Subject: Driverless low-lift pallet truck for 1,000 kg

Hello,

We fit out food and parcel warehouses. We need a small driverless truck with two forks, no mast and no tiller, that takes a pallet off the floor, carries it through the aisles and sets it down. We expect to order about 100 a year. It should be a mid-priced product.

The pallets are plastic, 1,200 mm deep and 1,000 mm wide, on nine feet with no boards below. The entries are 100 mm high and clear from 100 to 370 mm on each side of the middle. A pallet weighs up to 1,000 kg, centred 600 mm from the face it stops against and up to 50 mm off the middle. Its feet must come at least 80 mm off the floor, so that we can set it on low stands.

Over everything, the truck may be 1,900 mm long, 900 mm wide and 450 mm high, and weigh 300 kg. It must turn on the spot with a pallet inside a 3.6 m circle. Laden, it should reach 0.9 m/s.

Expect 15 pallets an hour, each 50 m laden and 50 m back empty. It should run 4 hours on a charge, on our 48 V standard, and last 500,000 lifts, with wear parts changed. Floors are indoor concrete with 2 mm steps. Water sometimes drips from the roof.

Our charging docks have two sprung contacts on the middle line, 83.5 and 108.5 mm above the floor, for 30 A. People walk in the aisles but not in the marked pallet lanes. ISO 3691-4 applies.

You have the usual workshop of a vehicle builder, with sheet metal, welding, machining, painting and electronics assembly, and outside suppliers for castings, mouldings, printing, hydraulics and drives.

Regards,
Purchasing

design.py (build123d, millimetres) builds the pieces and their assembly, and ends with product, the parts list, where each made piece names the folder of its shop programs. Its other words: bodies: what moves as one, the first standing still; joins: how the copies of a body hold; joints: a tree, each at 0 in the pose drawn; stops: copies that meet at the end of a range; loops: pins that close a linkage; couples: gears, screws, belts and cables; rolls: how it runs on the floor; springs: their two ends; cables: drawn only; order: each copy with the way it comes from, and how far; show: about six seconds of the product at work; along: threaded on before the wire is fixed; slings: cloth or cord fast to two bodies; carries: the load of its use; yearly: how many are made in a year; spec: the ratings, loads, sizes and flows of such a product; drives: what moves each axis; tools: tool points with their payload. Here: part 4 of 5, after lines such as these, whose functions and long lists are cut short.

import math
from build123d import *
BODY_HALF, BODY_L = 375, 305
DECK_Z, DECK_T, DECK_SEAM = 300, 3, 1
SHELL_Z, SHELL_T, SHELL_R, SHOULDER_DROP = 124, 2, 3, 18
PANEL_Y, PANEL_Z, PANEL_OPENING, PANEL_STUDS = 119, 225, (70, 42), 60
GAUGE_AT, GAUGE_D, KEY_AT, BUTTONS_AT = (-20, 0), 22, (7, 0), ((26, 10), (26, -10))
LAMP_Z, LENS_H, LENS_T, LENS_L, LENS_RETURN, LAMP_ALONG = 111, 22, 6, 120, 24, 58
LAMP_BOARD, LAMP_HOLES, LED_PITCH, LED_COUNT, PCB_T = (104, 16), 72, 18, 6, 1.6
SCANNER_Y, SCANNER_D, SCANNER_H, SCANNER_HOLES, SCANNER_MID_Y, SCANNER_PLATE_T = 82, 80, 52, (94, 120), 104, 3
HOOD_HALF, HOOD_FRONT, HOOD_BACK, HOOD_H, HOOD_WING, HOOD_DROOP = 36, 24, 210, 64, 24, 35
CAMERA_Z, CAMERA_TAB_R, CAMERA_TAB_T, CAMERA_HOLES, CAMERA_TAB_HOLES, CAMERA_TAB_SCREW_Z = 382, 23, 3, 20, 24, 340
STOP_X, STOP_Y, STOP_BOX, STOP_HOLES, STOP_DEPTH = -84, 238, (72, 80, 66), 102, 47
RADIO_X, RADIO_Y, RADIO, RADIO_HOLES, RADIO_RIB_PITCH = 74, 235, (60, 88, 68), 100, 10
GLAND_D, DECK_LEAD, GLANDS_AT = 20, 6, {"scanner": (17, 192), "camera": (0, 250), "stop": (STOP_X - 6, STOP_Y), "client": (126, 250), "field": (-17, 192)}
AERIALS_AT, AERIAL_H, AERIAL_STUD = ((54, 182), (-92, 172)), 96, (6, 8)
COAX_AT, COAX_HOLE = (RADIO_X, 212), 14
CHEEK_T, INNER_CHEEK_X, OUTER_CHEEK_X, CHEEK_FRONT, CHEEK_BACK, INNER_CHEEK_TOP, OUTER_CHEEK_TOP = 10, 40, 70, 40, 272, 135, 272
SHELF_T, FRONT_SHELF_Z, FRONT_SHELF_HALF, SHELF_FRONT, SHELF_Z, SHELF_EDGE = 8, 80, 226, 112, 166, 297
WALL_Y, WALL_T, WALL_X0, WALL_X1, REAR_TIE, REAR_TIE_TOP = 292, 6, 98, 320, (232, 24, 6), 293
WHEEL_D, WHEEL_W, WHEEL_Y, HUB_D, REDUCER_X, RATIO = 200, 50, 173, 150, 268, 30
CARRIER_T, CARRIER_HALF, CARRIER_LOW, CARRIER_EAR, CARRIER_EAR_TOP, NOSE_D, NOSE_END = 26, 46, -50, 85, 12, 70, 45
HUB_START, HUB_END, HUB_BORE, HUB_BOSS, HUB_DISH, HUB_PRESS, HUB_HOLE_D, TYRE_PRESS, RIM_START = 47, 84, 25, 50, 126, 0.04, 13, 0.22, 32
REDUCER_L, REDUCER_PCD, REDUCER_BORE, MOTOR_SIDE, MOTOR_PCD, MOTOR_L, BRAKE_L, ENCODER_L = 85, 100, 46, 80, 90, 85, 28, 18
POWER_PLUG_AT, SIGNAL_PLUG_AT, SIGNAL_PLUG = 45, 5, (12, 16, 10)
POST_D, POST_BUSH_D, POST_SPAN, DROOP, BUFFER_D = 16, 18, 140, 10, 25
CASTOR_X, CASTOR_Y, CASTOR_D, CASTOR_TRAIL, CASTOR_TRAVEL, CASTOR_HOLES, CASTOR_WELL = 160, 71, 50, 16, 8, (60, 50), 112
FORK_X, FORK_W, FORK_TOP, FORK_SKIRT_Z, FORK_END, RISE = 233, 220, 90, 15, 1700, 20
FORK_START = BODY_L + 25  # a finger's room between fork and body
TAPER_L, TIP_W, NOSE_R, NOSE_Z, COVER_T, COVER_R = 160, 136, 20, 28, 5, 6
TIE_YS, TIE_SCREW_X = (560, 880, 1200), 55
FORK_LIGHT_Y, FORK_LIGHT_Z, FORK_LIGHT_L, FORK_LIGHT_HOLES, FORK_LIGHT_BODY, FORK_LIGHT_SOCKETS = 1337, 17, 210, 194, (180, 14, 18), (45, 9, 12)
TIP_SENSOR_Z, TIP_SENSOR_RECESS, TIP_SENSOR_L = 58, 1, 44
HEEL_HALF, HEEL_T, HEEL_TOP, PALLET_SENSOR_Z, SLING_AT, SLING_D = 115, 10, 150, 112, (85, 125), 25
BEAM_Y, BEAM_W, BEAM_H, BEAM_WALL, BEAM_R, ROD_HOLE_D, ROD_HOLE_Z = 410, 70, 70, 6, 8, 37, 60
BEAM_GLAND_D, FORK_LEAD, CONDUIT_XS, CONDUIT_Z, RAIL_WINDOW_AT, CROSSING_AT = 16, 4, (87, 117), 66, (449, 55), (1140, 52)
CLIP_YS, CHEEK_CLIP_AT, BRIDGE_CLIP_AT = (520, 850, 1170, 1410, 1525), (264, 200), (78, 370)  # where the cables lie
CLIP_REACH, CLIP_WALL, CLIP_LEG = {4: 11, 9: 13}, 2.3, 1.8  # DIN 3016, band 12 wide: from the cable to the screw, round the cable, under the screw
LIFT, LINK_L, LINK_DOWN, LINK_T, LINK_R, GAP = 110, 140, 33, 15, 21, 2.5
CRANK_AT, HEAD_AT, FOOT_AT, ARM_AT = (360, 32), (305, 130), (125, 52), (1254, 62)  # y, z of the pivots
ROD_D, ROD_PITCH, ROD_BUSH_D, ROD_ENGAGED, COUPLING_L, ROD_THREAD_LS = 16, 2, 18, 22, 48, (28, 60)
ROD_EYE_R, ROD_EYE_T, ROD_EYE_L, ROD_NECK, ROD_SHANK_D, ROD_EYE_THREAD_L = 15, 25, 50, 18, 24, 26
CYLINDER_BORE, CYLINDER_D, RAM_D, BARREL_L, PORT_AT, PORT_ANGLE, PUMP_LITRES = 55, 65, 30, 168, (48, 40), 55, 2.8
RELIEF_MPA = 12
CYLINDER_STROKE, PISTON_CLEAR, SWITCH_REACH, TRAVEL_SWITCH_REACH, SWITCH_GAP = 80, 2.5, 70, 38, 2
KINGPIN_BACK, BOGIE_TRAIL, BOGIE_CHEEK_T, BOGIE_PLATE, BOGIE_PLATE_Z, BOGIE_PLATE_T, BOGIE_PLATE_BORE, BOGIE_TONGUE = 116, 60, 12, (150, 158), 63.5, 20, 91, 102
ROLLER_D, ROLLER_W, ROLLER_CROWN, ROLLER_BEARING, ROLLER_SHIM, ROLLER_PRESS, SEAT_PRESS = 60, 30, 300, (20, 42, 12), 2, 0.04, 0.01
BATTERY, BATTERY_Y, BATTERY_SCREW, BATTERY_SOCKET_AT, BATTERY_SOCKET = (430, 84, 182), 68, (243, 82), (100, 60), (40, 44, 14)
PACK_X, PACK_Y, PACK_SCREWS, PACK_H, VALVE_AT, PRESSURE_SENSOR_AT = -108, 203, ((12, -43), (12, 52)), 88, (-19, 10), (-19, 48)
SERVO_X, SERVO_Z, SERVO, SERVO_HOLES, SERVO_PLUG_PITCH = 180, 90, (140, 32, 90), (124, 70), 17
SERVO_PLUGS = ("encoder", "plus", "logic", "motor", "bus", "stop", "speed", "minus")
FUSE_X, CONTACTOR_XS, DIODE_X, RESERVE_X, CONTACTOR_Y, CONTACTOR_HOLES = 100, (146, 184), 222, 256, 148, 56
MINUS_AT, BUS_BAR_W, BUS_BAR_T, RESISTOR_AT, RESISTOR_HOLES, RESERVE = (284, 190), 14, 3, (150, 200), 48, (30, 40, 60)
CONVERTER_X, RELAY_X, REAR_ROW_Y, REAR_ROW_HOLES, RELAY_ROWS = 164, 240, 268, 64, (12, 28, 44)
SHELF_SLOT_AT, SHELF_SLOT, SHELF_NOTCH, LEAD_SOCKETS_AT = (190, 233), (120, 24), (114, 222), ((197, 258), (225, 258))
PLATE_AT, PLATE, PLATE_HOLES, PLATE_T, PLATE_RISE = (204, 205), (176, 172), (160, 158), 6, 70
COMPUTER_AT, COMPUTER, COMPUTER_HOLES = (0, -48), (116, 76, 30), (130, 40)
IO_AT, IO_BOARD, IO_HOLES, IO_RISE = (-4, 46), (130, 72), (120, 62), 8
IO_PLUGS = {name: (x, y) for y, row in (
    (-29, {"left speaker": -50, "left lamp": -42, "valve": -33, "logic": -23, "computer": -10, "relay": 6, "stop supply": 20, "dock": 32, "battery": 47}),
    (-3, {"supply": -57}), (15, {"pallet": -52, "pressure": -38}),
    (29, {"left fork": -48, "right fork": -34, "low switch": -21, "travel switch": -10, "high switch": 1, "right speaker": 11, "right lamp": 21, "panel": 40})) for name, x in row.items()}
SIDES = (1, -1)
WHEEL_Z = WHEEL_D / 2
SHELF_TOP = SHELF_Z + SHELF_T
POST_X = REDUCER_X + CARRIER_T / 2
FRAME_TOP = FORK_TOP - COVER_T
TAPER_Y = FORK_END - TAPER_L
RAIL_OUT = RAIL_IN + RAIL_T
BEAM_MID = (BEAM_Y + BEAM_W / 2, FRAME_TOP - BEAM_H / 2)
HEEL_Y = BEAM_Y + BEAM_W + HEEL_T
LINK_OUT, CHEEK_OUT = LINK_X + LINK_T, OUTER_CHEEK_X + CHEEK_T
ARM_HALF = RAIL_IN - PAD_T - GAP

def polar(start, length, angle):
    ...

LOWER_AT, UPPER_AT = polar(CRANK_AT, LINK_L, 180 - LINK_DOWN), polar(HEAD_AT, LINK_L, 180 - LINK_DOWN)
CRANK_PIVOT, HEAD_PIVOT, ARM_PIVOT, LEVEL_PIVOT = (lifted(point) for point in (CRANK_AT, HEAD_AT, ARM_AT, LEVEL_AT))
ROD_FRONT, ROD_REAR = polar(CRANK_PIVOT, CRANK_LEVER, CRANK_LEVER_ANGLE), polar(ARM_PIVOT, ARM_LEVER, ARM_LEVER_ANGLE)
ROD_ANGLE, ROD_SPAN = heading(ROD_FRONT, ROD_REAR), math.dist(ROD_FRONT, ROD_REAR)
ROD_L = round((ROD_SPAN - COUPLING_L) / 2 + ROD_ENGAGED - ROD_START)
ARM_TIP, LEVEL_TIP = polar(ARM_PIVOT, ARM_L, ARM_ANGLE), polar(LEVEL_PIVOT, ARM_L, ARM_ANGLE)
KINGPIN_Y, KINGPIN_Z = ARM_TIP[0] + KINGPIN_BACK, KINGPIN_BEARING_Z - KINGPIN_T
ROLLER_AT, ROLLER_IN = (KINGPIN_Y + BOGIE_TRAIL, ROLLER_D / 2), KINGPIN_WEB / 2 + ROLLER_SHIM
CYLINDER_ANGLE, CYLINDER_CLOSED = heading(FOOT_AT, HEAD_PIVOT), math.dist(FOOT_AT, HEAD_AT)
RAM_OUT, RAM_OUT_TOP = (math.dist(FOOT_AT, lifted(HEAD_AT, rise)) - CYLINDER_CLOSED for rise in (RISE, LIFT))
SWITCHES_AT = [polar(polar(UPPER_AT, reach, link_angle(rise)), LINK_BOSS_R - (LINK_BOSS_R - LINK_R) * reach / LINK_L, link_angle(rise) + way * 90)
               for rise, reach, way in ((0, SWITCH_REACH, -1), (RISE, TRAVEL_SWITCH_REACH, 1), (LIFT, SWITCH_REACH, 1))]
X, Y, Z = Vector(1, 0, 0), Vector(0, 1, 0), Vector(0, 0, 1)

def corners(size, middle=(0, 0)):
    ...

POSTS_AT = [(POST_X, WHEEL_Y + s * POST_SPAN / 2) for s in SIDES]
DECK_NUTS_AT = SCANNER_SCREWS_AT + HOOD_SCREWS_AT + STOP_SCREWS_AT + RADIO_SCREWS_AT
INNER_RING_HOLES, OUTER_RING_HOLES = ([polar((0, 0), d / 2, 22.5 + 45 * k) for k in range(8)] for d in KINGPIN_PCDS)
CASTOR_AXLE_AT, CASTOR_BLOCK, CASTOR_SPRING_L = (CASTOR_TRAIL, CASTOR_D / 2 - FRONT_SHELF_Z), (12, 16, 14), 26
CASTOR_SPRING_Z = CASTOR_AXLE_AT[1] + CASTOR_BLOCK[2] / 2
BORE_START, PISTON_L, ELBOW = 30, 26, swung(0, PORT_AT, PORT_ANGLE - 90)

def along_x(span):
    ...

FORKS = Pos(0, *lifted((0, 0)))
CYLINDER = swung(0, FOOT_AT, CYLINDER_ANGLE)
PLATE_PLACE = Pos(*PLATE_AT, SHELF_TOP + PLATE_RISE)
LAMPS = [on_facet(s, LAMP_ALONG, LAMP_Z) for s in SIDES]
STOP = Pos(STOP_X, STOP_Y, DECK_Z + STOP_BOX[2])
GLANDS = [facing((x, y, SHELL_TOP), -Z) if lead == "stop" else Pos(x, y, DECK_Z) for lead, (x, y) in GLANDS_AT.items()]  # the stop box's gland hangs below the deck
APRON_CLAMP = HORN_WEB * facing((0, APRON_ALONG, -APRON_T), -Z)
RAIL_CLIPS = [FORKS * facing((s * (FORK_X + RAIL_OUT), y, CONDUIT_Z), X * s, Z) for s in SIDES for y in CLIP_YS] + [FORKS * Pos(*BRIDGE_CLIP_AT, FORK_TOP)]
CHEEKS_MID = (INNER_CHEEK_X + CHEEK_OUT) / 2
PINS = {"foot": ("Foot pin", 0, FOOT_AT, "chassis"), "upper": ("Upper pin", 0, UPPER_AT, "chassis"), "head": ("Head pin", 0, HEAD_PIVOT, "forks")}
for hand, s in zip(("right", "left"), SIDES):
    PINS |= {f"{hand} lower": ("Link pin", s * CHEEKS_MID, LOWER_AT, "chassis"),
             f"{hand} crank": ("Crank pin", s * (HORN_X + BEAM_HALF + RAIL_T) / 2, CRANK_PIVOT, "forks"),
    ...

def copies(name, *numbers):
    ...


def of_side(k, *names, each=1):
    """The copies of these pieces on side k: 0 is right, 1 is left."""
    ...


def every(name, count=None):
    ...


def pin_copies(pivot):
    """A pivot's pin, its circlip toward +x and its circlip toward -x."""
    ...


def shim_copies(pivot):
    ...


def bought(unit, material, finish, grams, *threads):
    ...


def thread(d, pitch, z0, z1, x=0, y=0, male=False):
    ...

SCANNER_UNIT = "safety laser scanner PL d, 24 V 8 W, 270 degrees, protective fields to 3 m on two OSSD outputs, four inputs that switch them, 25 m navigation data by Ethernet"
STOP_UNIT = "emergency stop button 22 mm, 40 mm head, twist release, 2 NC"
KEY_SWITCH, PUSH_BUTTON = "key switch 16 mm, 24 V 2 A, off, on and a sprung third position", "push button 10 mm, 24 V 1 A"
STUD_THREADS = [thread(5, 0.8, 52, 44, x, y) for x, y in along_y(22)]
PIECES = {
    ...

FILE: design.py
    "Battery": bought("lithium iron phosphate battery 48 V 23 Ah, 60 A and 120 A for 10 s, in a steel case, with protection board that wakes on charge, thermistor and key input", "steel", "#27508f paint", 11500),
    "Servo drive": bought("servo drive 48 V 20 A, 50 A peak, CANopen, with separate 24 V 5 W logic supply, two-channel safe torque off, encoder loop-out and braking resistor", "aluminium", "dark grey paint", 550,
                          *[{"male": False, "d": 4, "pitch": 0.7, "from": [x, 0, z], "to": [x, -10, z]} for x, z in corners(SERVO_HOLES)]),
    "Contactor": bought("DC contactor 48 V 100 A, 24 V 6 W coil, with mirror contact", "PA6", "black plastic", 170, *STUD_THREADS),
    "Charge diode": bought("ideal diode module 80 V 60 A, with a sense output for its input", "aluminium", "dark grey paint", 140, *STUD_THREADS),
    "Precharge resistor": bought("aluminium-housed resistor 100 ohm 25 W", "aluminium", "#b8963c paint", 16),
    "Reserve battery": bought("reserve battery 24 V 0.5 Ah, with protection board, thermistor, charger and a 5 A changeover relay for the brakes", "ABS", "#27508f plastic", 150),
    "Main fuse": bought("fuse holder with 58 V 60 A slow main fuse and 10 A control fuse", "PA6", "red plastic", 90, *STUD_THREADS),
    "Minus block": bought("insulated power terminal block 100 A, two linked M5 terminals", "PA6", "black plastic", 70, *STUD_THREADS),
    "Converter": bought("DC-DC converter 48 V to 24 V 200 W", "aluminium", "aluminium", 260),
    "Safety relay": bought("configurable safety relay PL e, 24 V 4 W, with a speed and direction monitor for two sine-cosine encoders, inputs for stop button, OSSD pair, "
                           "feedback loop, reset and docking, two safe outputs and four that switch a scanner's fields", "PA6", "yellow plastic", 220),
    "Computer": bought("fanless navigation computer 24 V 15 W with inertial sensor, CAN, RS-485 and three Ethernet ports", "aluminium", "dark grey paint", 450),
    "Plate standoff": bought("hexagon standoff male-female M4 x 70", "steel", "zinc steel", 22, thread(4, 0.7, 0, -8, male=True), thread(4, 0.7, PLATE_RISE, PLATE_RISE - 10)),
    "Board standoff": bought("hexagon standoff male-female M3 x 8", "brass", "brass", 2, thread(3, 0.5, 0, -6, male=True), thread(3, 0.5, IO_RISE, 2)),
    "Speaker": bought("warning loudspeaker 57 mm with a plastic cone, 8 ohm, 2 W", "zinc steel", "black paint", 50),
    "Battery gauge": bought("snap-in battery gauge 24 V, RS-485, with blue display", "ABS", "#5b8ce8 plastic", 20),
    "Key switch": bought(KEY_SWITCH, "zinc", "dark grey paint", 35, thread(16, 1, 0, -12, male=True)),
    "Key switch nut": bought(KEY_SWITCH, "brass", "nickel", 3, thread(16, 1, 0, 3)),
    "Push button": bought(PUSH_BUTTON, "brass", "nickel", 8, thread(10, 0.75, 0, -10, male=True)),
    "Push button nut": bought(PUSH_BUTTON, "brass", "nickel", 1, thread(10, 0.75, 0, 2)),
    "Cable gland": bought("black split cable gland M20 x 1.5 for 6 to 12 mm cable", "PA6", "black plastic", 11, thread(GLAND_D, 1.5, 0, -10, male=True)),
    "Beam gland": bought("black split cable gland M16 x 1.5 for 4 to 8 mm cable", "PA6", "black plastic", 7, thread(BEAM_GLAND_D, 1.5, 0, -10, male=True)),
    "Gland nut": bought("split lock nut M20 x 1.5", "PA6", "black plastic", 2, thread(GLAND_D, 1.5, 0, 6)),
    "Scanner": bought(SCANNER_UNIT, "aluminium", "black paint", 520),
    "Scanner window": bought(SCANNER_UNIT, "PC", "#6e0f1a plastic", 30),
    "Scanner head": bought(SCANNER_UNIT, "aluminium", "black paint", 120),
    "Scanner lamp": bought(SCANNER_UNIT, "PC", "#30e080 plastic", 1),
    "Pallet camera": bought("pallet camera 24 V 3 W, Ethernet", "aluminium", "black paint", 60, *[thread(3, 0.5, 0, 8, x, y) for x, y in along_x(CAMERA_HOLES)]),
    "Wireless client": bought("industrial wireless client 24 V 5 W, with two aerial sockets in its base", "aluminium", "black paint", 360),
    "Aerial": bought("rod aerial 2.4 and 5 GHz with a stud M6 x 0.75 and a coaxial lead", "TPE", "black plastic", 14, thread(AERIAL_STUD[0], 0.75, 0, -AERIAL_STUD[1], male=True)),
    "Aerial nut": bought("lock nut M6 x 0.75", "brass", "nickel", 1.4, thread(AERIAL_STUD[0], 0.75, 0, 3)),
    "Stop button body": bought(STOP_UNIT, "pa6", "yellow plastic", 14, thread(22, 1.5, -13, -0.5, male=True)),
    "Stop button head": bought(STOP_UNIT, "pa6", "red plastic", 14),
    "Stop button nut": bought(STOP_UNIT, "pa6", "grey plastic", 4, thread(22, 1.5, -8, -2)),
    "Stop button contacts": bought(STOP_UNIT, "pa6", "grey plastic", 28),
}

# The fine threads in made pieces
for piece, d, pitch, way, starts in (("Outer cheek", 12, 1, X * CHEEK_T, [(0, *y_z) for y_z in SWITCHES_AT]),
                                     ("Outer cheek", 16, 1.5, X * CHEEK_T, [(0, *y_z) for y_z in LEAD_SOCKETS_AT]),
                                     ("Nose band", 18, 1, Y * -COVER_T, [(0, FORK_END, TIP_SENSOR_Z - FRAME_TOP)]),
                                     ("Heel plate", 18, 1, Y * -HEEL_T, [(0, 0, PALLET_SENSOR_Z)]),
                                     ("Heel beam", BEAM_GLAND_D, 1.5, Y * BEAM_WALL, [(x, -BEAM_W / 2, CONDUIT_Z - BEAM_MID[1]) for x in CONDUIT_XS])):
    PIECES[piece].setdefault("threads", []).extend({"male": False, "d": d, "pitch": pitch, "from": list(start), "to": list(way + start)} for start in starts)
PIECES["Rod eye"]["threads"] = [thread(ROD_D, ROD_PITCH, ROD_EYE_L, ROD_EYE_L - ROD_EYE_THREAD_L)]
PIECES["Pull rod"]["threads"] = [thread(ROD_D, ROD_PITCH, 0, ROD_THREAD_LS[0], male=True), thread(ROD_D, ROD_PITCH, ROD_L, ROD_L - ROD_THREAD_LS[1], male=True)]


def hinge(name, on, moves, x, pivot, axis=X, **more):
    return {"name": name, "type": "hinge", "on": on, "moves": moves, "at": [x, *pivot], "axis": list(axis), **more}


def loop(a, b, x, pivot):
    return {"between": [a, b], "at": [x, *pivot], "axis": list(X)}


def joined(how, first, *others):
    return [[first, other, how] for other in others]


def put(names, *moves):
    """One step of the assembly; the moves lead from the copies' place outward."""
    step = {"put": [names] if isinstance(names, str) else names}
    if len(moves) == 1:
        return step | {"from": list(moves[0].normalized()), "travel": moves[0].length}
    return step | ({"path": [list(move) for move in moves]} if moves else {})


def group(name, *steps):
    return {"group": name, "steps": list(steps)}


def pinned(pivot, side, travel, away=Z * -150, ways=None):
    """The pin goes in from that side, and a shim and a circlip go on at each end: along the axis where there is room, or from the way named."""
    shaft, *clips = pin_copies(pivot)
    ways = ways or [[X * s * travel] if s == side and travel >= 60 else [X * s * 5, away] for s in SIDES]
    return [put(shaft, X * side * travel, *[away] * (travel < 60)), *[put(name, *way) for rings in (shim_copies(pivot), clips) for name, way in zip(rings, ways)]]


ROD_WAY, APRON_WAY = Vector(0, *polar((0, 0), 1, ROD_ANGLE)), APRON_CLAMP.z_axis.direction
LIFT_RANGE = [-RAM_OUT, CYLINDER_STROKE - PISTON_CLEAR - RAM_OUT]
BEAM_GLANDS = every("Beam gland", len(CONDUIT_XS))
DECK_NUTS, SKIRT_NUTS = every("Clinch nut", len(DECK_NUTS_AT)), copies("Clinch nut", len(DECK_NUTS_AT) + 1, len(DECK_NUTS_AT) + 2)
UPPER_LINKS, HEAD_EYES, LINK_BUSHES = every("Upper link", 2), copies("Eye bush", 2, 4), copies("Tube bush", 9, 10)
BODIES = {"chassis": [], "barrel": ["Cylinder barrel-1"], "ram": ["Cylinder ram-1"], "stop button": ["Stop button head-1"],
          "upper links": ["Link tube-1", *UPPER_LINKS, *HEAD_EYES, *LINK_BUSHES],
          "forks": ["Heel beam-1", "Heel plate-1", "Horn web-1", "Bridge plate-1", "Right fork cover-1", "Left fork cover-1", *every("Fork light screw"), *every("Fork cover screw"),
                    *every("Rail clip", len(RAIL_CLIPS)), *every("Rail clip screw"), *BEAM_GLANDS, "Pallet sensor-1", "Pallet sensor nut-1", "Apron-1", "Apron bar-1", *every("Apron screw")]}
JOINTS = [hinge("cylinder swing", "chassis", "barrel", 0, FOOT_AT), hinge("upper links", "chassis", "upper links", 0, UPPER_AT),
          {"name": "lift", "type": "slide", "on": "barrel", "moves": "ram", "at": [0, *HEAD_PIVOT], "axis": [0, *polar((0, 0), 1, CYLINDER_ANGLE)], "range": LIFT_RANGE},
          {"name": "stop button", "type": "slide", "on": "chassis", "moves": "stop button", "at": list(STOP.position), "axis": [0, 0, -1], "range": [0, 5]}]
LOOPS = [loop("ram", "forks", 0, HEAD_PIVOT), loop("upper links", "forks", CHEEKS_MID, HEAD_PIVOT)]
JOINS = [*joined("weld", "Horn web-1", "Horn-1", "Horn-2"), *joined("weld", "Bridge plate-1", "Horn-1", "Horn-2", "Horn web-1"), *joined("weld", "Heel beam-1", "Bridge plate-1", "Heel plate-1"),
         *joined("weld", "Link tube-1", *UPPER_LINKS), *joined("press", "Link tube-1", *LINK_BUSHES),
         *joined("weld", "Skirt-1", *every("Skirt tab", 2)), *joined("weld", "Rear tie-1", *every("Rear wall", 2)),
         *joined("weld", "Shell wall-1", "Right shoulder-1", "Left shoulder-1", "Tab-1", "Tab-2"),  # TIG, ground smooth
         *joined("press", "Shell wall-1", *every("Panel stud", 2)), *joined("snap", "Side panel-1", "Battery gauge-1"),
         *joined("press", "Deck-1", *DECK_NUTS), *joined("press", "Skirt-1", *SKIRT_NUTS), *joined("glue", "Rear tie-1", "Apron-1"),
         *joined("glue", "Deck-1", *every("Deck seal", 2)), *joined("glue", "Base plate-1", *every("Rebound stop", 4)),
         *joined("weld", "Dock stop-1", "Base plate-1", "Front shelf-1"), *joined("glue", "Dock stop-1", "Terminal barrier-1")]
COUPLES, DRIVEN, SPRINGS, STOPS, WHEELS = [], [], [], [], []
CHASSIS_STEPS, FRAME_STEPS, SUBASSEMBLIES, LINKAGE_STEPS, PINNING_STEPS, DRIVE_STEPS, COVER_STEPS = [], [], [], [], [], [], []

for k, (hand, s) in enumerate(zip(("right", "left"), SIDES)):
    n, out, x = k + 1, X * s, s * FORK_X
    shelf, cover, shoulder = ("Switchgear shelf-1", "Pump shelf-1")[k], f"{hand.title()} fork cover-1", f"{hand.title()} shoulder-1"
    rails = [f"Outer rail-{n}", f"Inner rail-{n}"][::s]
    pads, ties, arms, levellers = (of_side(k, name, each=each) for name, each in (("Pivot pad", 2), ("Fork tie", len(TIE_YS)), ("Roller arm", 2), ("Levelling link", 2)))
    crank_levers, arm_levers, cheeks, rollers = (of_side(k, name, each=2) for name in ("Crank lever", "Arm lever", "Bogie cheek", "Load roller"))
    crank_eye, fork_eyes = f"Eye bush-{2 * k + 1}", [copies("Eye bush", *[5 + 6 * k + 3 * j + i for i in range(3)]) for j in (0, 1)]
    crank_bushes, arm_bushes = of_side(k, "Tube bush", each=2), of_side(k + 2, "Tube bush", each=2)
    axle_rings = list(zip(*(of_side(k, f"Axle bearing {part} ring", each=2) for part in ("inner", "outer"))))
    spacers, keys = of_side(k, "Bearing spacer", "Hub spacer"), of_side(k, "Axle key", each=2)
    roller_rings = list(zip(*(of_side(k, f"Roller bearing {part} ring", each=4) for part in ("inner", "outer"))))
    rod_halves = list(zip(*(of_side(k, name, each=2) for name in ("Pull rod", "Rod eye", "Rod bush", "Rod lock nut"))))
    post_bushes, shims = of_side(k, "Post bush", each=4), of_side(k, "Roller shim", each=2)
    kingpin_screws, bearing_screws = (of_side(k, name, each=len(INNER_RING_HOLES)) for name in ("Kingpin screw", "Kingpin bearing screw"))

    BODIES["forks"] += [*rails, *pads, *ties, *of_side(k, "Horn", "Fork sole", "Nose band", "Tip sensor", "Tip sensor nut"), *of_side(k, "Fork light", each=2)]
    BODIES |= {
        f"{hand} drive carrier": [*of_side(k, "Drive carrier", "Load buffer", "Reducer", "Motor stator", "Motor brake", "Motor encoder"), *post_bushes,
                                  *[outer for _, outer in axle_rings], *of_side(k, "Reducer screw", "Motor screw", each=4)],
        f"{hand} wheel": [*of_side(k, "Drive axle", "Wheel hub", "Drive tyre", "Axle cap", "Axle screw", "Reducer output"), *keys, *spacers, *[inner for inner, _ in axle_rings]],
        f"{hand} rotor": of_side(k, "Motor rotor", "Reducer input"),
        f"{hand} castor": of_side(k, "Castor fork", "Castor spring"),
        f"{hand} castor axle": of_side(k, "Castor axle"),
        f"{hand} crank": [*of_side(k, "Crank tube", "Crank arm"), *crank_levers, crank_eye, *crank_bushes],
        f"{hand} rod": [*rod_halves[0], *rod_halves[1], f"Rod coupling-{n}"],
        f"{hand} roller arm": [f"Arm tube-{n}", *arms, *arm_levers, *arm_bushes, fork_eyes[0][0], fork_eyes[1][0]],
        f"{hand} bogie frame": [*of_side(k, "Bogie plate", "Kingpin bearing outer ring"), *cheeks, *bearing_screws],
        f"{hand} bogie": [*of_side(k, "Kingpin", "Kingpin web", "Kingpin bearing inner ring"), *kingpin_screws, *shims, *[inner for inner, _ in roller_rings]]}
    JOINTS += [
        # The body rides on the load buffer, so that the wheel's grip grows with the payload; the springs push the wheel down into dips.
        {"name": f"{hand} suspension", "type": "slide", "on": "chassis", "moves": f"{hand} drive carrier", "at": [s * POST_X, WHEEL_Y, WHEEL_Z], "axis": [0, 0, 1], "range": [-DROOP, 0]},
        hinge(f"{hand} wheel", f"{hand} drive carrier", f"{hand} wheel", s * (REDUCER_X + RIM_START + WHEEL_W / 2), (WHEEL_Y, WHEEL_Z)),
        hinge(f"{hand} rotor", f"{hand} drive carrier", f"{hand} rotor", s * (REDUCER_X - REDUCER_L), (WHEEL_Y, WHEEL_Z)),
        hinge(f"{hand} castor swivel", "chassis", f"{hand} castor", s * CASTOR_X, (CASTOR_Y, FRONT_SHELF_Z), Z),
        {"name": f"{hand} castor spring", "type": "slide", "on": f"{hand} castor", "moves": f"{hand} castor axle", "at": [s * CASTOR_X, CASTOR_Y + CASTOR_TRAIL, CASTOR_D / 2],
         "axis": [0, 0, 1], "range": [0, CASTOR_TRAVEL]},
        hinge(f"{hand} bell crank", "chassis", f"{hand} crank", s * CHEEKS_MID, LOWER_AT),
        *[hinge("fork heel", "right crank", "forks", x, CRANK_PIVOT)] * (k == 0),
        hinge(f"{hand} rod", f"{hand} crank", f"{hand} rod", x, ROD_FRONT),
        hinge(f"{hand} roller arm", "forks", f"{hand} roller arm", x, ARM_PIVOT),
        hinge(f"{hand} bogie level", f"{hand} roller arm", f"{hand} bogie frame", x, ARM_TIP),
        hinge(f"{hand} bogie swivel", f"{hand} bogie frame", f"{hand} bogie", x, (KINGPIN_Y, BOGIE_PLATE_Z), Z)]
    LOOPS += [*[loop("left crank", "forks", x, CRANK_PIVOT)] * k, loop(f"{hand} rod", f"{hand} roller arm", x, ROD_REAR)]
    for j, t in enumerate(SIDES):
        leveller, roller, wheel = f"{hand} levelling link {j + 1}", f"{hand} load roller {j + 1}", f"{hand} castor wheel {j + 1}"
        link_x = x + t * (ARM_HALF - LINK_T / 2)
        BODIES |= {leveller: [levellers[j], *fork_eyes[j][1:]], roller: [rollers[j], *[outer for _, outer in roller_rings[2 * j:2 * j + 2]]], wheel: [f"Castor wheel-{2 * k + j + 1}"]}
        JOINTS += [hinge(leveller, "forks", leveller, link_x, LEVEL_PIVOT), hinge(roller, f"{hand} bogie", roller, x + t * (ROLLER_IN + ROLLER_W / 2), ROLLER_AT),
                   hinge(wheel, f"{hand} castor axle", wheel, s * CASTOR_X + t * 16, (CASTOR_Y + CASTOR_TRAIL, CASTOR_D / 2))]
        LOOPS += [loop(leveller, f"{hand} bogie frame", link_x, LEVEL_TIP)]
        WHEELS += [[roller, rollers[j]], [wheel, *BODIES[wheel]]]
        JOINS += [*joined("weld", rails[j], "Heel beam-1", f"Fork sole-{n}", pads[j], *ties), *joined("press", levellers[j], *fork_eyes[j][1:]), *joined("press", arms[j], fork_eyes[j][0]),
                  *joined("press", rollers[j], *BODIES[roller][1:]), *joined("press", *rod_halves[j][1:3]), *joined("glue", *rod_halves[j][:2])]  # threadlocker
        post = (s * POSTS_AT[j][0], POSTS_AT[j][1])
        SPRINGS += [{"copy": f"Suspension spring-{2 * k + j + 1}", "from": [f"{hand} drive carrier", [*post, WHEEL_Z + CARRIER_EAR_TOP]], "to": ["chassis", [*post, SHELF_Z]]}]
    JOINS += [
        *joined("weld", "Base plate-1", *of_side(k, "Inner cheek", "Outer cheek", "Shelf stay", "Rear wall")),
        *joined("weld", "Front shelf-1", *of_side(k, "Inner cheek", "Outer cheek", "Shelf stay")),
        *joined("weld", shelf, *of_side(k, "Outer cheek", "Shelf stay", "Rear wall")), *joined("weld", f"Rear wall-{n}", f"Tab-{2 + n}"),
        *joined("weld", f"Horn-{n}", "Heel beam-1"), *joined("weld", f"Inner rail-{n}", "Heel plate-1"), *joined("weld", cover, f"Nose band-{n}"),
        *joined("weld", f"Crank tube-{n}", f"Crank arm-{n}", *crank_levers), *joined("weld", f"Arm tube-{n}", *arms, *arm_levers), *joined("weld", f"Bogie plate-{n}", *cheeks),
        *joined("press", f"Crank tube-{n}", *crank_bushes), *joined("press", f"Arm tube-{n}", *arm_bushes), *joined("press", f"Crank arm-{n}", crank_eye),
        *joined("press", UPPER_LINKS[k], HEAD_EYES[k]), *joined("press", f"Drive carrier-{n}", *post_bushes), *joined("press", f"Wheel hub-{n}", f"Drive tyre-{n}"),
        *joined("press", f"Drive axle-{n}", f"Wheel hub-{n}", *[inner for inner, _ in axle_rings]), *joined("weld", *of_side(k, "Kingpin", "Kingpin web")),
        *joined("weld", f"Gutter-{n}", shoulder, "Shell wall-1"), *joined("glue", f"Grille seal-{n}", shoulder, f"Speaker-{n}")]
    foot, head = ([s * CASTOR_X, CASTOR_Y + CASTOR_TRAIL, FRONT_SHELF_Z + CASTOR_SPRING_Z + up] for up in (0, CASTOR_SPRING_L))
    SPRINGS += [{"copy": f"Castor spring-{n}", "from": [f"{hand} castor axle", foot], "to": [f"{hand} castor", head]}]
    COUPLES += [{"follows": f"{hand} rotor", "drive": f"{hand} wheel", "ratio": RATIO, "between": of_side(k, "Reducer input", "Reducer output"), "unit": True}]
    DRIVEN += [{"joint": f"{hand} wheel", "by": of_side(k, "Motor stator", "Motor rotor"), "rated": 64, "peak": 160, "speed": 3000 / RATIO * 6, "brake": True}]
    STOPS += [{"joint": f"{hand} suspension", "at": 0, "between": [f"Load buffer-{n}", shelf]},
              {"joint": f"{hand} suspension", "at": -DROOP, "between": [f"Drive carrier-{n}", f"Rebound stop-{2 * k + 1}"]},
              *[{"joint": f"{hand} castor spring", "at": end, "between": of_side(k, "Castor axle", "Castor fork")} for end in (0, CASTOR_TRAVEL)]]
    WHEELS += [[f"{hand} wheel", f"Drive tyre-{n}"]]

    CHASSIS_STEPS += [put(f"Shelf stay-{n}", Z * 200), put(shelf, Z * 150), put(f"Rear wall-{n}", Z * 300), put(f"Tab-{2 + n}", Z * 20)]
    FRAME_STEPS += [put(f"Horn-{n}", Y * -200), put(f"Outer rail-{n}", out * 50), put(f"Inner rail-{n}", Z * -150), put(pads, Z * -150), put(ties, Z * 30), put(f"Fork sole-{n}", Z * -30)]
    SUBASSEMBLIES += [
        group(f"{hand} crank", put(f"Crank tube-{n}"), *[put(name, out * 130) for name in crank_levers[::-s]], put(f"Crank arm-{n}", out * -30),
              put(crank_bushes[0], out * -40), put([crank_eye, crank_bushes[1]], out * 40)),
        group(f"{hand} roller arm", put(f"Arm tube-{n}"), *[put(name, X * t * 100) for pieces in (arm_levers, arms) for name, t in zip(pieces, SIDES)],
              *[put(name, X * t * 40) for name, t in zip(arm_bushes[::-1], SIDES)], *[put(eyes[0], X * t * -20) for eyes, t in zip(fork_eyes, SIDES)]),
        *[group(f"{hand} {end} rod", put(eye), put(lining, X * 30), put(rod, ROD_WAY * t * 30), put(lock, ROD_WAY * t * 60), *[put(f"Rod coupling-{n}", ROD_WAY * t * 60)] * (end == "rear"))
          for end, (rod, eye, lining, lock), t in zip(("front", "rear"), rod_halves, SIDES)],
        *[group(f"{hand} levelling link {j + 1}", put(levellers[j]), put(fork_eyes[j][1], X * t * 30), put(fork_eyes[j][2], X * t * -30)) for j, t in enumerate(SIDES)],
        *[group(f"{hand} load roller {j + 1}", put(rollers[j]), put(list(roller_rings[2 * j]), X * t * -30), put(list(roller_rings[2 * j + 1]), X * t * 30)) for j, t in enumerate(SIDES)],
        group(f"{hand} kingpin", put(f"Kingpin-{n}"), put(f"Kingpin web-{n}", Z * -20)),
        group(f"{hand} bogie", put(f"Bogie plate-{n}"), *[put(name, X * t * 50) for name, t in zip(cheeks, SIDES)],
              put(of_side(k, "Kingpin bearing inner ring", "Kingpin bearing outer ring"), Z * -80), put(bearing_screws, Z * -80), put(f"@{hand} kingpin", Z * -80), put(kingpin_screws, Z * -80),
              put(pin_copies(f"{hand} axle")[0], X * 120),
              *[put(name, X * t * 70) for j, t in enumerate(SIDES) for name in (shims[j], f"@{hand} load roller {j + 1}", pin_copies(f"{hand} axle")[j + 1])]),
        group(f"{hand} leg", put(f"@{hand} bogie"), put(f"@{hand} roller arm", Y * -80), *pinned(f"{hand} arm tip", s, 240, Z * 60),
              put(f"@{hand} rear rod", ROD_WAY * -80), *pinned(f"{hand} rod rear", s, 100),
              *[put(f"@{hand} levelling link {j + 1}", Z * -80) for j in (0, 1)], *pinned(f"{hand} level tip", s, 240)),
        group(f"{hand} axle", put(f"Drive axle-{n}"), put(list(axle_rings[0]), out * 80), put(spacers[0], out * 70), put(list(axle_rings[1]), out * 60), put(spacers[1], out * 50),
              put(keys, Y * s * 40)),
        group(f"{hand} wheel", put(f"Wheel hub-{n}"), put(f"Drive tyre-{n}", out * 60)),
        group(f"{hand} drive", put(f"Drive carrier-{n}"), put(post_bushes[::2], Z * -30), put(post_bushes[1::2], Z * 70), put(f"Load buffer-{n}", Z * 20), put(f"@{hand} axle", out * -90),
              put(f"@{hand} wheel", out * 60), put(f"Axle cap-{n}", out * 20), put(f"Axle screw-{n}", out * 40),
              put(of_side(k, "Reducer", "Reducer output", "Reducer input"), out * -50), put(of_side(k, "Reducer screw", each=4), out * 110),
              put(of_side(k, "Motor stator", "Motor rotor", "Motor brake", "Motor encoder"), out * -50), put(of_side(k, "Motor screw", each=4), out * -160)),
        group(f"{hand} fork cover", put(cover), put(f"Nose band-{n}", Z * -100), put(f"Tip sensor-{n}", Y * -30, Z * -80), put(f"Tip sensor nut-{n}", Y * -60, Z * -80))]
    LINKAGE_STEPS += [
        put(f"@{hand} leg", Y * 760), *pinned(f"{hand} arm", s, 240), put(f"@{hand} front rod", ROD_WAY * -520),
        put(f"@{hand} crank", Z * -200), *pinned(f"{hand} crank", s, 340), *pinned(f"{hand} rod front", -s, 55, Z * 80),
        *pinned(f"{hand} level 1", 1, 50), *pinned(f"{hand} level 2", -1, 50),
        *[put(name, X * t * 30, Z * -50) for name, t in zip(of_side(k, "Fork light", each=2), SIDES)],
        *[put(of_side(2 * k + j, "Fork light screw", each=2), X * t * 30, Z * -50) for j, t in enumerate(SIDES)],
        *[put(of_side(k, name, each=len(CLIP_YS)), out * 30) for name in ("Rail clip", "Rail clip screw")]]
    PINNING_STEPS += pinned(f"{hand} lower", s, 340, Z * 200)
    # The springs drop through the shelf after the drive is in, and the posts' heads press them down
    DRIVE_STEPS += [put(of_side(k, "Rebound stop", each=2), out * 100), put(f"@{hand} drive", out * 340), put(of_side(k, "Suspension spring", each=2), Z * 200),
                    put(of_side(k, "Guide post", each=2), Z * 290), *[put(of_side(k, name, each=2), Z * -40) for name in ("Post washer", "Post screw")],
                    put(f"Floor hatch-{n}", Z * -20), put(of_side(k, "Hatch screw", each=4), Z * -30)]
    COVER_STEPS += [put(f"@{hand} fork cover", Z * 150)]

for pivot, (*_, body) in PINS.items():
    BODIES[body] += pin_copies(pivot) + shim_copies(pivot)
    JOINS += joined("snap", *pin_copies(pivot))

ORDER = [
    put("Base plate-1"), put(every("Inner cheek", 2), Z * 250), put(every("Outer cheek", 2), Z * 260), put("Front shelf-1", Y * -130), put("Dock stop-1", Y * -30), *CHASSIS_STEPS, put("Rear tie-1", Z * 20),
    *[put([*of_side(k, "Castor plate", "Castor fork", "Castor axle", "Castor spring"), *of_side(k, "Castor wheel", each=2)], Z * -100) for k in (0, 1)], put(every("Castor screw"), Z * 230),
    put("Servo drive-1", X * 260), put("Servo drive-2", X * -260), put(every("Servo screw"), Y * 60),
    *SUBASSEMBLIES,
    group("upper links", put("Link tube-1"), *[put(name, X * t * way) for names, way in ((UPPER_LINKS, 30), (HEAD_EYES, -20), (LINK_BUSHES[::-1], 30)) for name, t in zip(names, SIDES)]),
    group("forks", put("Heel beam-1"), *FRAME_STEPS, put("Horn web-1", Z * 80), put("Bridge plate-1", Y * 180), put("Heel plate-1", Z * 150), put(BEAM_GLANDS, Y * -130),
          put("Pallet sensor-1", Y * 60), put("Pallet sensor nut-1", Y * -40, Z * 80), put(f"Rail clip-{len(RAIL_CLIPS)}", Z * 100), put(f"Rail clip screw-{len(RAIL_CLIPS)}", Z * 100),
          *LINKAGE_STEPS, put(["Cylinder barrel-1", "Cylinder ram-1"], Y * -200), put("@upper links", Z * 120), *pinned("head", 1, 420, Z * 80)),
    put("@forks", Y * 300), *pinned("foot", 1, 420, ways=[[X * s * 60, Y * 30, X * s * 360] for s in SIDES]),
    *pinned("upper", 1, 420, Z * 120), *PINNING_STEPS, *DRIVE_STEPS,
    *[put(f"{name}-{n}", X * out, Z * 160) for n in (1, 2, 3) for name, out in (("Lift switch", 12), ("Lift switch nut", 22))],
    *[put(every(name, 2), X * -14, Z * 60) for name in ("Lead socket", "Lead plug")],
    put("Cheek clip-1", X * 260), put("Cheek clip screw-1", X * 260), put("Slot edging-1", Z * 150),
    put("Apron-1", Z * 160), put("Apron bar-1", APRON_WAY * 12, Z * 160), put(every("Apron screw"), APRON_WAY * 150),
    put(["Pump block-1", "Pump motor-1", "Oil tank-1"], Y * -20, Z * 150), put(every("Pump screw"), Z * 150), put("Pressure sensor-1", Z * 60),
    put([*every("Contactor", 2), "Main fuse-1", "Charge diode-1", "Reserve battery-1", "Precharge resistor-1", "Minus block-1"], Z * 150),
    put("Converter-1", Y * -30, Z * 150), put("Safety relay-1", Z * 150), put(every("Switchgear screw"), Z * 150),
    put("Bus bar-1", Z * 100), put(every("Bus bar screw"), Z * 100), put(every("Plate standoff", 4), Z * 150),
    group("controls", put("Electrical plate-1"), put("Computer-1", Z * 40), put(every("Computer screw"), Z * 50), put(every("Board standoff", 4), Z * 50), put("IO board-1", Z * 50), put(every("Board screw"), Z * 50)),
    put("@controls", Y * -30, Z * 80), put(every("Plate screw"), Z * 80),
    group("contacts", put("Contact block-1"), put(every("Contact sleeve", 4), Y * 20), put(every("Contact strip", 2), Y * -20), put(every("Contact screw"), Y * -30),
          put(every("Contact washer", 4), Y * 20), put(every("Contact nut", 4), Y * 20)),
    group("skirt", put("Skirt-1"), put(SKIRT_NUTS, Y * 20, Z * 140), put(every("Skirt tab", 2), Z * -20), put("@contacts", Y * 40, Z * 200), put(every("Block screw"), Y * -30),
          *[put(names, lamp.z_axis.direction * 40) for k, lamp in enumerate(LAMPS) for names in (f"Lamp board-{k + 1}", f"Corner lens-{k + 1}", of_side(k, "Lens screw", each=2))]),
    put("Terminal barrier-1", Z * 60), put("@skirt", Z * 300), put(every("Skirt screw"), Z * 280), put(every("Skirt rear screw"), Y * 200),
    put("Battery-1", Z * 230), put(every("Battery screw"), Z * 150),
    group("side panel", put("Side panel-1"), put(["Battery gauge-1", "Key switch-1", *every("Push button", 2)], X * 40), put(["Key switch nut-1", *every("Push button nut", 2)], X * -40)),
    group("shell", put("Shell wall-1"), put(["Right shoulder-1", "Left shoulder-1"], Z * 90), put(every("Gutter", 2), Z * 20), put(every("Tab", 2), Z * 20), put(every("Panel stud", 2), X * 20),
          put("@side panel", X * -50, Z * -160), put(every("Panel nut", 2), X * -50, Z * -160), put(every("Grille seal", 2), Z * -190), put(every("Speaker", 2), Z * -190)),
    put("@shell", Z * 200), put(every("Shell screw"), Y * -20), put(every("Shell spacer", 2), Z * -40, Y * 200), put(every("Shell rear screw"), Y * 200),
    group("hood", put("Scanner hood-1"), put("Camera tab-1", Z * 60), put(every("Camera tab screw"), Y * 40), put("Pallet camera-1", Y * 40), put(every("Camera screw"), Y * -20, Z * 40)),
    group("stop box", put("Stop box-1"), put(["Stop button body-1", "Stop button head-1"], Z * 30), put("Stop button nut-1", Z * -80), put("Stop button contacts-1", Z * -80)),
    group("deck", put("Deck-1"), put(DECK_NUTS, Z * -20), put(every("Deck seal", 2), Z * -20),
          *[put(f"{name}-{k + 1}", gland.z_axis.direction * way) for k, gland in enumerate(GLANDS) for name, way in (("Cable gland", 20), ("Gland nut", -20))],
          put("Scanner plate-1", Z * 20), put(["Scanner-1", "Scanner window-1", "Scanner head-1", "Scanner lamp-1"], Z * 30),
          put(every("Scanner screw"), Z * 80), put(["@hood"], Z * 90), put("@stop box", Z * 120), put("Wireless client-1", Z * 120), put([*every("Fitting screw"), *every("Client screw")], Z * 120),
          put(every("Aerial", 2), Z * 90), put(every("Aerial nut", 2), Z * -30)),
    put("@deck", Z * 50), put(every("Deck screw"), Z * 120),
    *COVER_STEPS, put(every("Fork cover screw"), Z * 30),
]


def run(d, *points, body="chassis"):
    """A length of cable on one body: straight legs, joined by bends of a little over three diameters' radius."""
    points = [Vector(p) for p in points]
    ways = [(b - a).normalized() for a, b in zip(points, points[1:])]
    stations = [(points[0], ways[0])]
    for corner, a, b in zip(points[1:], ways, ways[1:]):
        setback = 3.2 * d * math.tan(math.radians(a.get_angle(b) / 2))
        stations += [(corner - a * setback, a), (corner + b * setback, b)]
    return [[body, list(point), list(way)] for point, way in stations + [(points[-1], ways[-1])]]


def cable(d, colour, *points, body="chassis"):
    return {"d": d, "finish": f"{colour} rubber", "through": run(d, *points, body=body)}


def flexing(d, colour, *runs):
    """A cable that hangs free between the runs on two bodies."""
    return {"d": d, "finish": f"{colour} rubber", "through": [station for body, *points in runs for station in run(d, *points, body=body)]}


def from_board(plug, height, dx=0):
    """The way up out of one of the I/O board's plugs."""
    x, y, z = (PLATE_PLACE * Pos(*IO_AT) * Pos(*IO_PLUGS[plug], PLATE_T + IO_RISE + PCB_T)).position
    return (x + dx, y, z), (x + dx, y, height)


def from_servo(side, plug, height):
    """The way out of a servo drive's plug, up or down to a height."""
    x, y = side * (SERVO_X + (SERVO_PLUGS.index(plug) - (len(SERVO_PLUGS) - 1) / 2) * SERVO_PLUG_PITCH), WALL_Y - SERVO[1] - 7
    return (x, y, SERVO_Z - (6 if height > SERVO_Z else 30)), (x, y, height)


def on_forks(*points):
    return [(FORKS * Pos(point)).position for point in points]


def down_to_forks(plug, height, angle):
    """The way from the I/O board down through the clip on the cheek, in which three leads lie round its middle."""
    drop = polar((CHEEK_OUT + 9 / 2 + CLIP_WALL, CHEEK_CLIP_AT[0]), 2.3, angle)
    return "chassis", *from_board(plug, height), (*drop, height), (*drop, CHEEK_CLIP_AT[1] - 15)


# Supply rails
#   The key switches the battery's output on, through two plain tracks of the I/O board.
#   48 V, 60 A fuse: battery > main fuse > bus bar > two contactors; all returns meet on the minus block.
#     drive contactor > both servo drives' power stages (19 A each, 50 A peak; 10 mm2), looped from the right drive to the left;
#       the precharge resistor lies across it, and feeds nothing but their capacitors, which it fills before the contactor closes
#     pump contactor > pump motor (22 A; 6 mm2)
#   contact strips (30 A; 6 mm2) > charge diode > bus bar: the strips are dead off the dock, and the dock wakes a flat battery.
#   48 V, 10 A control fuse > converter > 24 V, 8.3 A, of which 4.5 A are drawn at most > I/O board > three 3 A blade fuses, under the deck:
#     1.3 A: computer, with scanner, pallet camera and wireless client
#     1.2 A: the board, lamps, speakers and sensors, and both drives' logic and encoders, which so stay alive through every stop
#     2.0 A: safety relay, with both brakes, both contactors' coils, the lowering valve and the reserve battery's charger
# Stop circuit (ISO 3691-4, PL d):
#   into the safety relay: the stop button's two channels, the scanner's two OSSD outputs, both motors' encoders and both mirror contacts
#   out of it: safe torque off of both drives, the 24 V of both brakes, the coils of both contactors, the lowering valve, and the scanner's choice of field
#   After the stop button, the upper button resets it.
#   From the encoders it knows each wheel's speed and direction, and it trips above 1.1 m/s body first, or 0.3 m/s forks first and in turns on the spot.
#   Body first the field grows with the speed, from 0.3 m to 0.9 m; under 0.1 m/s, and only while docking is asked for, it leaves out the dock.
#   A field that is broken bars only travel toward it: the truck can still lift, lower and back away.
#   Forks first the safeguard is that speed, with lamps and warning tone, in marked pallet lanes. The tip sensors are not in the stop circuit:
#   the computer reads their distance, and stops short of an obstacle by the braking way and 20 mm; lifting, lowering and driving out stay free.
#   Both brakes hang on the reserve battery's changeover relay, which at rest passes the safety relay's output. Held in its third position,
#   the key throws it over to the reserve battery, so that a dead truck can be pushed.
# Drivers and inputs:
#   each drive motor: its servo drive, by a power cable; its encoder: the same drive, which loops it out to the safety relay
#   brakes: one lead from the reserve battery's relay, looped from the right motor to the left
#   servo drives: CAN from the computer, 24 V logic supply from the I/O board; computer and battery management: RS-485 from the I/O board
#   scanner, pallet camera and wireless client: Ethernet with 24 V from the computer
#   lowering valve, pump contactor, lamps, fork lights and speakers: low-side outputs of the I/O board; docking request: its 24 V high-side output
#   three lift switches, tip sensors, pallet sensor, pressure sensor, dock voltage and start button: inputs of the I/O board
#   The pump lifts to the travel switch with or without a pallet, and weighs the load there: above 110% of the rated load the forks sink again.
#   Beyond that switch it runs only with the pallet at the heel.
# The deck's five leads hang in loops, and unplug once it is lifted.
STUD_Z, COIL_Y, COIL_Z, TERMINAL_Y = SHELF_TOP + 47, CONTACTOR_Y + 23, SHELF_TOP + 30, REAR_ROW_Y - 23
FRONT_STUD_Y, SLOT_Y, PORT_X, PORT_Z = CONTACTOR_Y - 11, SHELF_SLOT_AT[1], PLATE_AT[0] - COMPUTER[0] / 2 - 3, SHELF_TOP + PLATE_RISE + PLATE_T + 20
DRIVE_X, PUMP_X = CONTACTOR_XS
SOCKET_X, SOCKET_Y = (middle + size / 2 for middle, size in zip(BATTERY_SOCKET_AT, BATTERY_SOCKET))
SOCKET_Z, SWITCH_END = FRONT_SHELF_Z + SHELF_T + BATTERY[2] + BATTERY_SOCKET[2] / 2, LINK_OUT + SWITCH_GAP + 28
STOP_SOCKET, FIELD_SOCKET = LEAD_SOCKETS_AT
PLUG_X, SCANNER_BACK = OUTER_CHEEK_X - 44, SCANNER_Y + 87
SIGNAL_PLUG_X, BRAKE_PLUG_Y = REDUCER_X - REDUCER_L - MOTOR_L - SIGNAL_PLUG_AT, WHEEL_Y + (MOTOR_SIDE + SIGNAL_PLUG[0]) / 2
CABLES = [
    cable(7, "red", (FUSE_X, SOCKET_Y, SOCKET_Z), (FUSE_X, FRONT_STUD_Y, SOCKET_Z), (FUSE_X, FRONT_STUD_Y, STUD_Z + 5)),
    cable(7, "black", (SOCKET_X, 46, SOCKET_Z), (245, 46, SOCKET_Z), (317, 84, STUD_Z), (317, MINUS_AT[1] - 11, STUD_Z), (MINUS_AT[0] + 5, MINUS_AT[1] - 11, STUD_Z)),
    cable(5, "red", (49, 13, 108.5), (68, 18, 108.5), (68, 17, 196), (215, 17, 196), (248, 36, 196), (244, 100, 208), (DIODE_X, FRONT_STUD_Y - 5, STUD_Z)),
    cable(5, "black", (49, 13, 83.5), (76, 19, 83.5), (76, 18, 188), (217, 18, 188), (272, 44, 194), (275, 120, STUD_Z), (275, 150, STUD_Z), (MINUS_AT[0], MINUS_AT[1] - 16, STUD_Z)),
    cable(6, "red", *from_servo(1, "plus", 115), (146, SLOT_Y, 150), (146, SLOT_Y, 212), (120, 206, 212), (120, FRONT_STUD_Y, STUD_Z), (DRIVE_X - 5, FRONT_STUD_Y, STUD_Z)),
    cable(6, "black", *from_servo(1, "minus", 115), (238, SLOT_Y, 150), (238, SLOT_Y, 212), (MINUS_AT[0] - 5, MINUS_AT[1] + 11, STUD_Z)),
    *[cable(d, colour, *from_servo(1, plug, z), (110, y, z), (-110, y, z), *from_servo(-1, plug, z)[::-1])
      for d, colour, plug, y, z in ((6, "red", "plus", 211, 35), (4, "violet", "bus", 204, 35), (4, "yellow", "stop", 198, 35), (6, "black", "minus", 191, 35), (3, "grey", "logic", 207, 42))],
    cable(3, "grey", *from_board("logic", 276), (166, 206, 276), (166, 206, 228), (156, 240, 212), (156, 240, 156), *from_servo(1, "logic", 136)[::-1]),
    cable(4, "green", *from_servo(1, "speed", 115), (222, 228, 150), (222, 228, 188), (RELAY_X - 18, TERMINAL_Y, 188)),
    cable(4, "green", *from_servo(-1, "speed", 42), (-110, 201, 42), (110, 201, 42), (230, 226, 42), (230, 226, 186), (RELAY_X - 10, TERMINAL_Y, 186)),
    flexing(3, "yellow", ("chassis", (RESERVE_X, COIL_Y, COIL_Z - 12), (RESERVE_X, 204, COIL_Z - 12), (190, 226, COIL_Z - 12), (190, 226, 156), (120, BRAKE_PLUG_Y, 156), (112, BRAKE_PLUG_Y, 150)),
            ("right drive carrier", *[(SIGNAL_PLUG_X, BRAKE_PLUG_Y, WHEEL_Z + z) for z in (16, 8)])),
    flexing(3, "yellow", ("right drive carrier", *[(SIGNAL_PLUG_X, BRAKE_PLUG_Y, WHEEL_Z - z) for z in (8, 14)]),
            ("chassis", (108, 222, 58), (108, 212, 42), (-108, 212, 42), (-108, 222, 58)),
            ("left drive carrier", *[(-SIGNAL_PLUG_X, BRAKE_PLUG_Y, WHEEL_Z - z) for z in (14, 8)])),
    cable(2.5, "red", (140, RESISTOR_AT[1], SHELF_TOP + 16), (140, RESISTOR_AT[1], STUD_Z), (DRIVE_X - 2, CONTACTOR_Y + 16, STUD_Z)),
    cable(2.5, "red", (162, RESISTOR_AT[1], SHELF_TOP + 16), (165, RESISTOR_AT[1], STUD_Z), (165, FRONT_STUD_Y, STUD_Z), (DRIVE_X + 5, FRONT_STUD_Y, STUD_Z)),
    cable(5, "red", (PUMP_X, FRONT_STUD_Y - 5, STUD_Z), (PUMP_X, 114, STUD_Z), (100, 114, STUD_Z), (50, 116, 270), (-150, 116, 270), (-221, 158, 269), (PACK_X - 138, 158, 269)),
    cable(5, "black", (MINUS_AT[0] - 5, MINUS_AT[1] - 9, STUD_Z), (250, 183, 238), (88, 183, 238), (88, 126, 238), (50, 124, 270), (-140, 124, 270), (-211, 172, 269), (PACK_X - 138, 172, 269)),
    cable(2.5, "red", (FUSE_X, COIL_Y, COIL_Z), (FUSE_X, 214, COIL_Z), (162, 222, 200), (CONVERTER_X - 2, TERMINAL_Y, 205)),
    cable(2.5, "black", (MINUS_AT[0], MINUS_AT[1] + 16, STUD_Z), (MINUS_AT[0], 222, STUD_Z), (250, 216, 184), (168, 216, 184), (CONVERTER_X + 4, TERMINAL_Y, 205)),
    cable(5, "grey", *from_board("supply", 278), (146, 203, 278), (146, 203, 218), (178, 222, 210), (CONVERTER_X + 14, TERMINAL_Y, 210)),
    cable(4, "grey", *from_board("stop supply", 279), (246, PLATE_AT[1], 279), (246, PLATE_AT[1], 222), (RELAY_X + 6, TERMINAL_Y, 222)),
    cable(3, "grey", *from_board("dock", 272), (254, PLATE_AT[1], 272), (254, PLATE_AT[1], COIL_Z), (DIODE_X, 188, COIL_Z), (DIODE_X, COIL_Y, COIL_Z)),
    cable(4, "grey", *from_board("relay", 274), (232, PLATE_AT[1], 274), (232, PLATE_AT[1], 222), (RELAY_X, TERMINAL_Y, 222)),
    *[cable(3, "yellow", (RELAY_X + dx, TERMINAL_Y, 198), (RELAY_X + dx, y, 198), (x, y - 12, 200), (x, COIL_Y, COIL_Z)) for x, dx, y in ((DRIVE_X, 4, 208), (PUMP_X, 9, 200))],
    cable(4, "yellow", *from_servo(1, "stop", 115), (210, 228, 150), (214, 228, 202), (RELAY_X - 16, TERMINAL_Y, 202)),
    cable(3, "yellow", (RESERVE_X, COIL_Y, COIL_Z), (RESERVE_X, TERMINAL_Y, 198)),
    cable(3, "grey", (RESERVE_X + 8, COIL_Y, COIL_Z), (264, 194, COIL_Z), (268, 194, 234), (318, 160, 234), (322, 130, 229), (BODY_HALF - SHELL_T - 26, 130, 229)),
    cable(DECK_LEAD, "yellow", (*GLANDS_AT["stop"], DECK_Z + STOP_BOX[2] - STOP_DEPTH), (*GLANDS_AT["stop"], 253), (-90, 160, 253), (-10, 160, 250), (-4, *STOP_SOCKET), (PLUG_X, *STOP_SOCKET)),
    cable(DECK_LEAD, "yellow", (GLANDS_AT["field"][0], SCANNER_BACK, 346), (*GLANDS_AT["field"], 346), (*GLANDS_AT["field"], 244), (-57, 192, 248), (-57, 233, 252), (0, *FIELD_SOCKET), (PLUG_X, *FIELD_SOCKET)),
    cable(4, "yellow", (CHEEK_OUT, *STOP_SOCKET), (100, *STOP_SOCKET), (104, 204, 230), (222, 222, 230), (RELAY_X - 16, TERMINAL_Y, 222)),
    cable(4, "yellow", (CHEEK_OUT, *FIELD_SOCKET), (98, *FIELD_SOCKET), (100, 220, 230), (230, 228, 236), (RELAY_X - 8, TERMINAL_Y, 222)),
    cable(4, "grey", *from_board("computer", 274), (PLATE_AT[0] - 14, 198, PORT_Z + 2)),
    cable(3.5, "violet", *from_servo(1, "bus", 115), (200, SLOT_Y, 150), (200, SLOT_Y, 190), (218, 210, 222), (218, 210, PORT_Z), (PLATE_AT[0] + 14, 198, PORT_Z)),
    cable(4, "grey", *from_board("battery", 285), (146, 110, 285), (146, 62, SOCKET_Z), (SOCKET_X, 62, SOCKET_Z)),
    cable(3, "grey", *from_board("valve", 286), (PACK_X + VALVE_AT[0] + 14, PACK_Y + VALVE_AT[1], 283)),
    cable(3, "grey", *from_board("pressure", 283), (-100, 264, 283), (PACK_X + PRESSURE_SENSOR_AT[0] + 8.5, PACK_Y + PRESSURE_SENSOR_AT[1] + 3, 283)),
    *[cable(3, "grey", *from_board(f"{name} switch", height), (bend_x, drop_y - 6, height), (x, drop_y, height), (x, drop_y, z), (SWITCH_END, y, z))
      for (name, height, bend_x, x, drop_y), (y, z) in zip((("low", 283, 179, 108, 240), ("travel", 283, 184, 110, 232), ("high", 286, 188, 112, 242)), SWITCHES_AT)],
    cable(4, "grey", *from_board("right speaker", 284), (230, 116, 284), (230, 96.5, 280)),
    cable(4, "grey", *from_board("left speaker", 286), (100, 132, 286), (-230, 132, 283), (-230, 96.5, 280)),
    cable(3, "grey", *from_board("right lamp", 279), (300, 200, 276), (314, 64, 268), (314, 64, LAMP_Z), LAMPS[0].position),
    cable(3, "grey", *from_board("left lamp", 289), (104, 126, 289), (-180, 126, 286), (-270, 122, 278), (-314, 64, 268), (-314, 64, LAMP_Z), LAMPS[1].position),

    *[cable(4, "grey", *from_board("panel", 273, 4 * i - 6), (308 + 4 * i, 230, 273), (324 + 4 * i, PANEL_Y + y, 268), (324 + 4 * i, PANEL_Y + y, PANEL_Z + z), (BODY_HALF - SHELL_T - depth, PANEL_Y + y, PANEL_Z + z))
      for i, ((y, z), depth) in enumerate(((GAUGE_AT, 20), (KEY_AT, 26), (BUTTONS_AT[1], 20), (BUTTONS_AT[0], 20)))],
    cable(DECK_LEAD, "black", (GLANDS_AT["scanner"][0], SCANNER_BACK, 346), (*GLANDS_AT["scanner"], 346), (*GLANDS_AT["scanner"], 266), (-48, 178, 266), (-48, 137, 266),
          (110, 137, PORT_Z), (PORT_X, 137, PORT_Z)),
    cable(DECK_LEAD, "black", (0, HOOD_BACK + 17, CAMERA_Z - 18), (0, HOOD_BACK + 19, 352), (*GLANDS_AT["camera"], 338), (*GLANDS_AT["camera"], 274), (-62, 246, 274), (-62, 204, 274),
          (-40, 160, 282), (110, 157, PORT_Z), (PORT_X, 157, PORT_Z)),
    cable(DECK_LEAD, "black", (RADIO_X + 14, RADIO_Y + 4, DECK_Z + RADIO[2] + 13), (*GLANDS_AT["client"], DECK_Z + RADIO[2] + 13), (*GLANDS_AT["client"], 277), (30, 240, 277), (30, 177, 277),
          (110, 177, PORT_Z), (PORT_X, 177, PORT_Z)),
    *[cable(2.5, "black", (x, y, DECK_Z - AERIAL_STUD[1]), (x, y, 284), *way, (COAX_AT[0] + dx, COAX_AT[1], 284), (COAX_AT[0] + dx, COAX_AT[1], DECK_Z))
      for (x, y), way, dx in zip(AERIALS_AT, ([], [(30, 176, 284), (40, 212, 284)]), (2, -2))],
    flexing(4, "grey", down_to_forks("pallet", 283, 270),
            ("forks", *on_forks(*[(BRIDGE_CLIP_AT[0], y, FORK_TOP + 2 + CLIP_WALL) for y in (FORK_START + 5, 420)], *[(0, y, PALLET_SENSOR_Z) for y in (420, HEEL_Y - TIP_SENSOR_RECESS - TIP_SENSOR_L - 4)]))),
    # The lift's pressure hose, thermoplastic DN4, 300 bar, G1/4 at both ends, stands among the cables
    flexing(8, "black", ("chassis", (PACK_X + 14, PACK_Y - 68, 245), (-40, 138, 245)), ("barrel", *[(CYLINDER * ELBOW * Pos(0, 0, z)).position for z in (44, 24)])),
]
for hand, s, gland_x, height in zip(("right", "left"), SIDES, reversed(CONDUIT_XS), (279, 274)):
    pitch, out, socket_h = FORK_LIGHT_SOCKETS
    clipped, (outer, inner) = s * (FORK_X + RAIL_OUT + 2 + CLIP_WALL), (s * (FORK_X + t * (RAIL_OUT + out)) for t in SIDES)
    beam, socket_z, motor_x = BEAM_MID[0], FORK_LIGHT_Z + FORK_LIGHT_BODY[1] / 2 + socket_h, REDUCER_X - REDUCER_L
    CABLES += [
        flexing(7, "orange", (f"{hand} drive carrier", *[(s * (motor_x - POWER_PLUG_AT), WHEEL_Y + 47, WHEEL_Z + z) for z in (10, 16)]), ("chassis", *from_servo(s, "motor", 116)[::-1])),
        flexing(5, "green", (f"{hand} drive carrier", *[(s * SIGNAL_PLUG_X, BRAKE_PLUG_Y + SIGNAL_PLUG[0], WHEEL_Z + z) for z in (8, 16)]), ("chassis", *from_servo(s, "encoder", 116)[::-1])),
        flexing(FORK_LEAD, "grey", down_to_forks(f"{hand} fork", height, 90 - s * 60),
                ("forks", *on_forks((88 + 4 * s, FORK_START + 5, CONDUIT_Z), (gland_x, 372, CONDUIT_Z), (gland_x, beam, CONDUIT_Z), (gland_x + s * 50, beam, 32), (s * 275, beam, 32),
                                    (s * 300, *RAIL_WINDOW_AT), (clipped, *RAIL_WINDOW_AT), (clipped, 500, CONDUIT_Z), (clipped, 1185, CONDUIT_Z), (outer, 1225, CONDUIT_Z),
                                    (outer, FORK_LIGHT_Y, CONDUIT_Z), (outer, FORK_LIGHT_Y, socket_z)))),
        cable(4, "grey", *on_forks((outer, FORK_LIGHT_Y + pitch, socket_z), (clipped, FORK_LIGHT_Y + pitch, CONDUIT_Z), (clipped, TAPER_Y, CONDUIT_Z), (s * (FORK_X + 72), 1622, CONDUIT_Z),
                                   *[(s * FORK_X, y, TIP_SENSOR_Z) for y in (1630, FORK_END - TIP_SENSOR_RECESS - TIP_SENSOR_L - 4)]), body="forks"),
        cable(4, "grey", *on_forks((outer, FORK_LIGHT_Y - pitch, socket_z), (outer, FORK_LIGHT_Y - pitch, CROSSING_AT[1]), (outer, *CROSSING_AT), (inner, *CROSSING_AT),
                                   (inner, FORK_LIGHT_Y - pitch, CROSSING_AT[1]), (inner, FORK_LIGHT_Y - pitch, socket_z)), body="forks")]

PISTON_AREA = math.pi * CYLINDER_BORE ** 2 / 4
LIFT_FORCE, LIFT_SPEED = round(0.95 * RELIEF_MPA * PISTON_AREA, -2), round(PUMP_LITRES * 1e6 / 60 / PISTON_AREA, 1)  # the force is less the seals' friction
SWIVELS = [f"{hand} {part} swivel" for hand in ("right", "left") for part in ("castor", "bogie")]
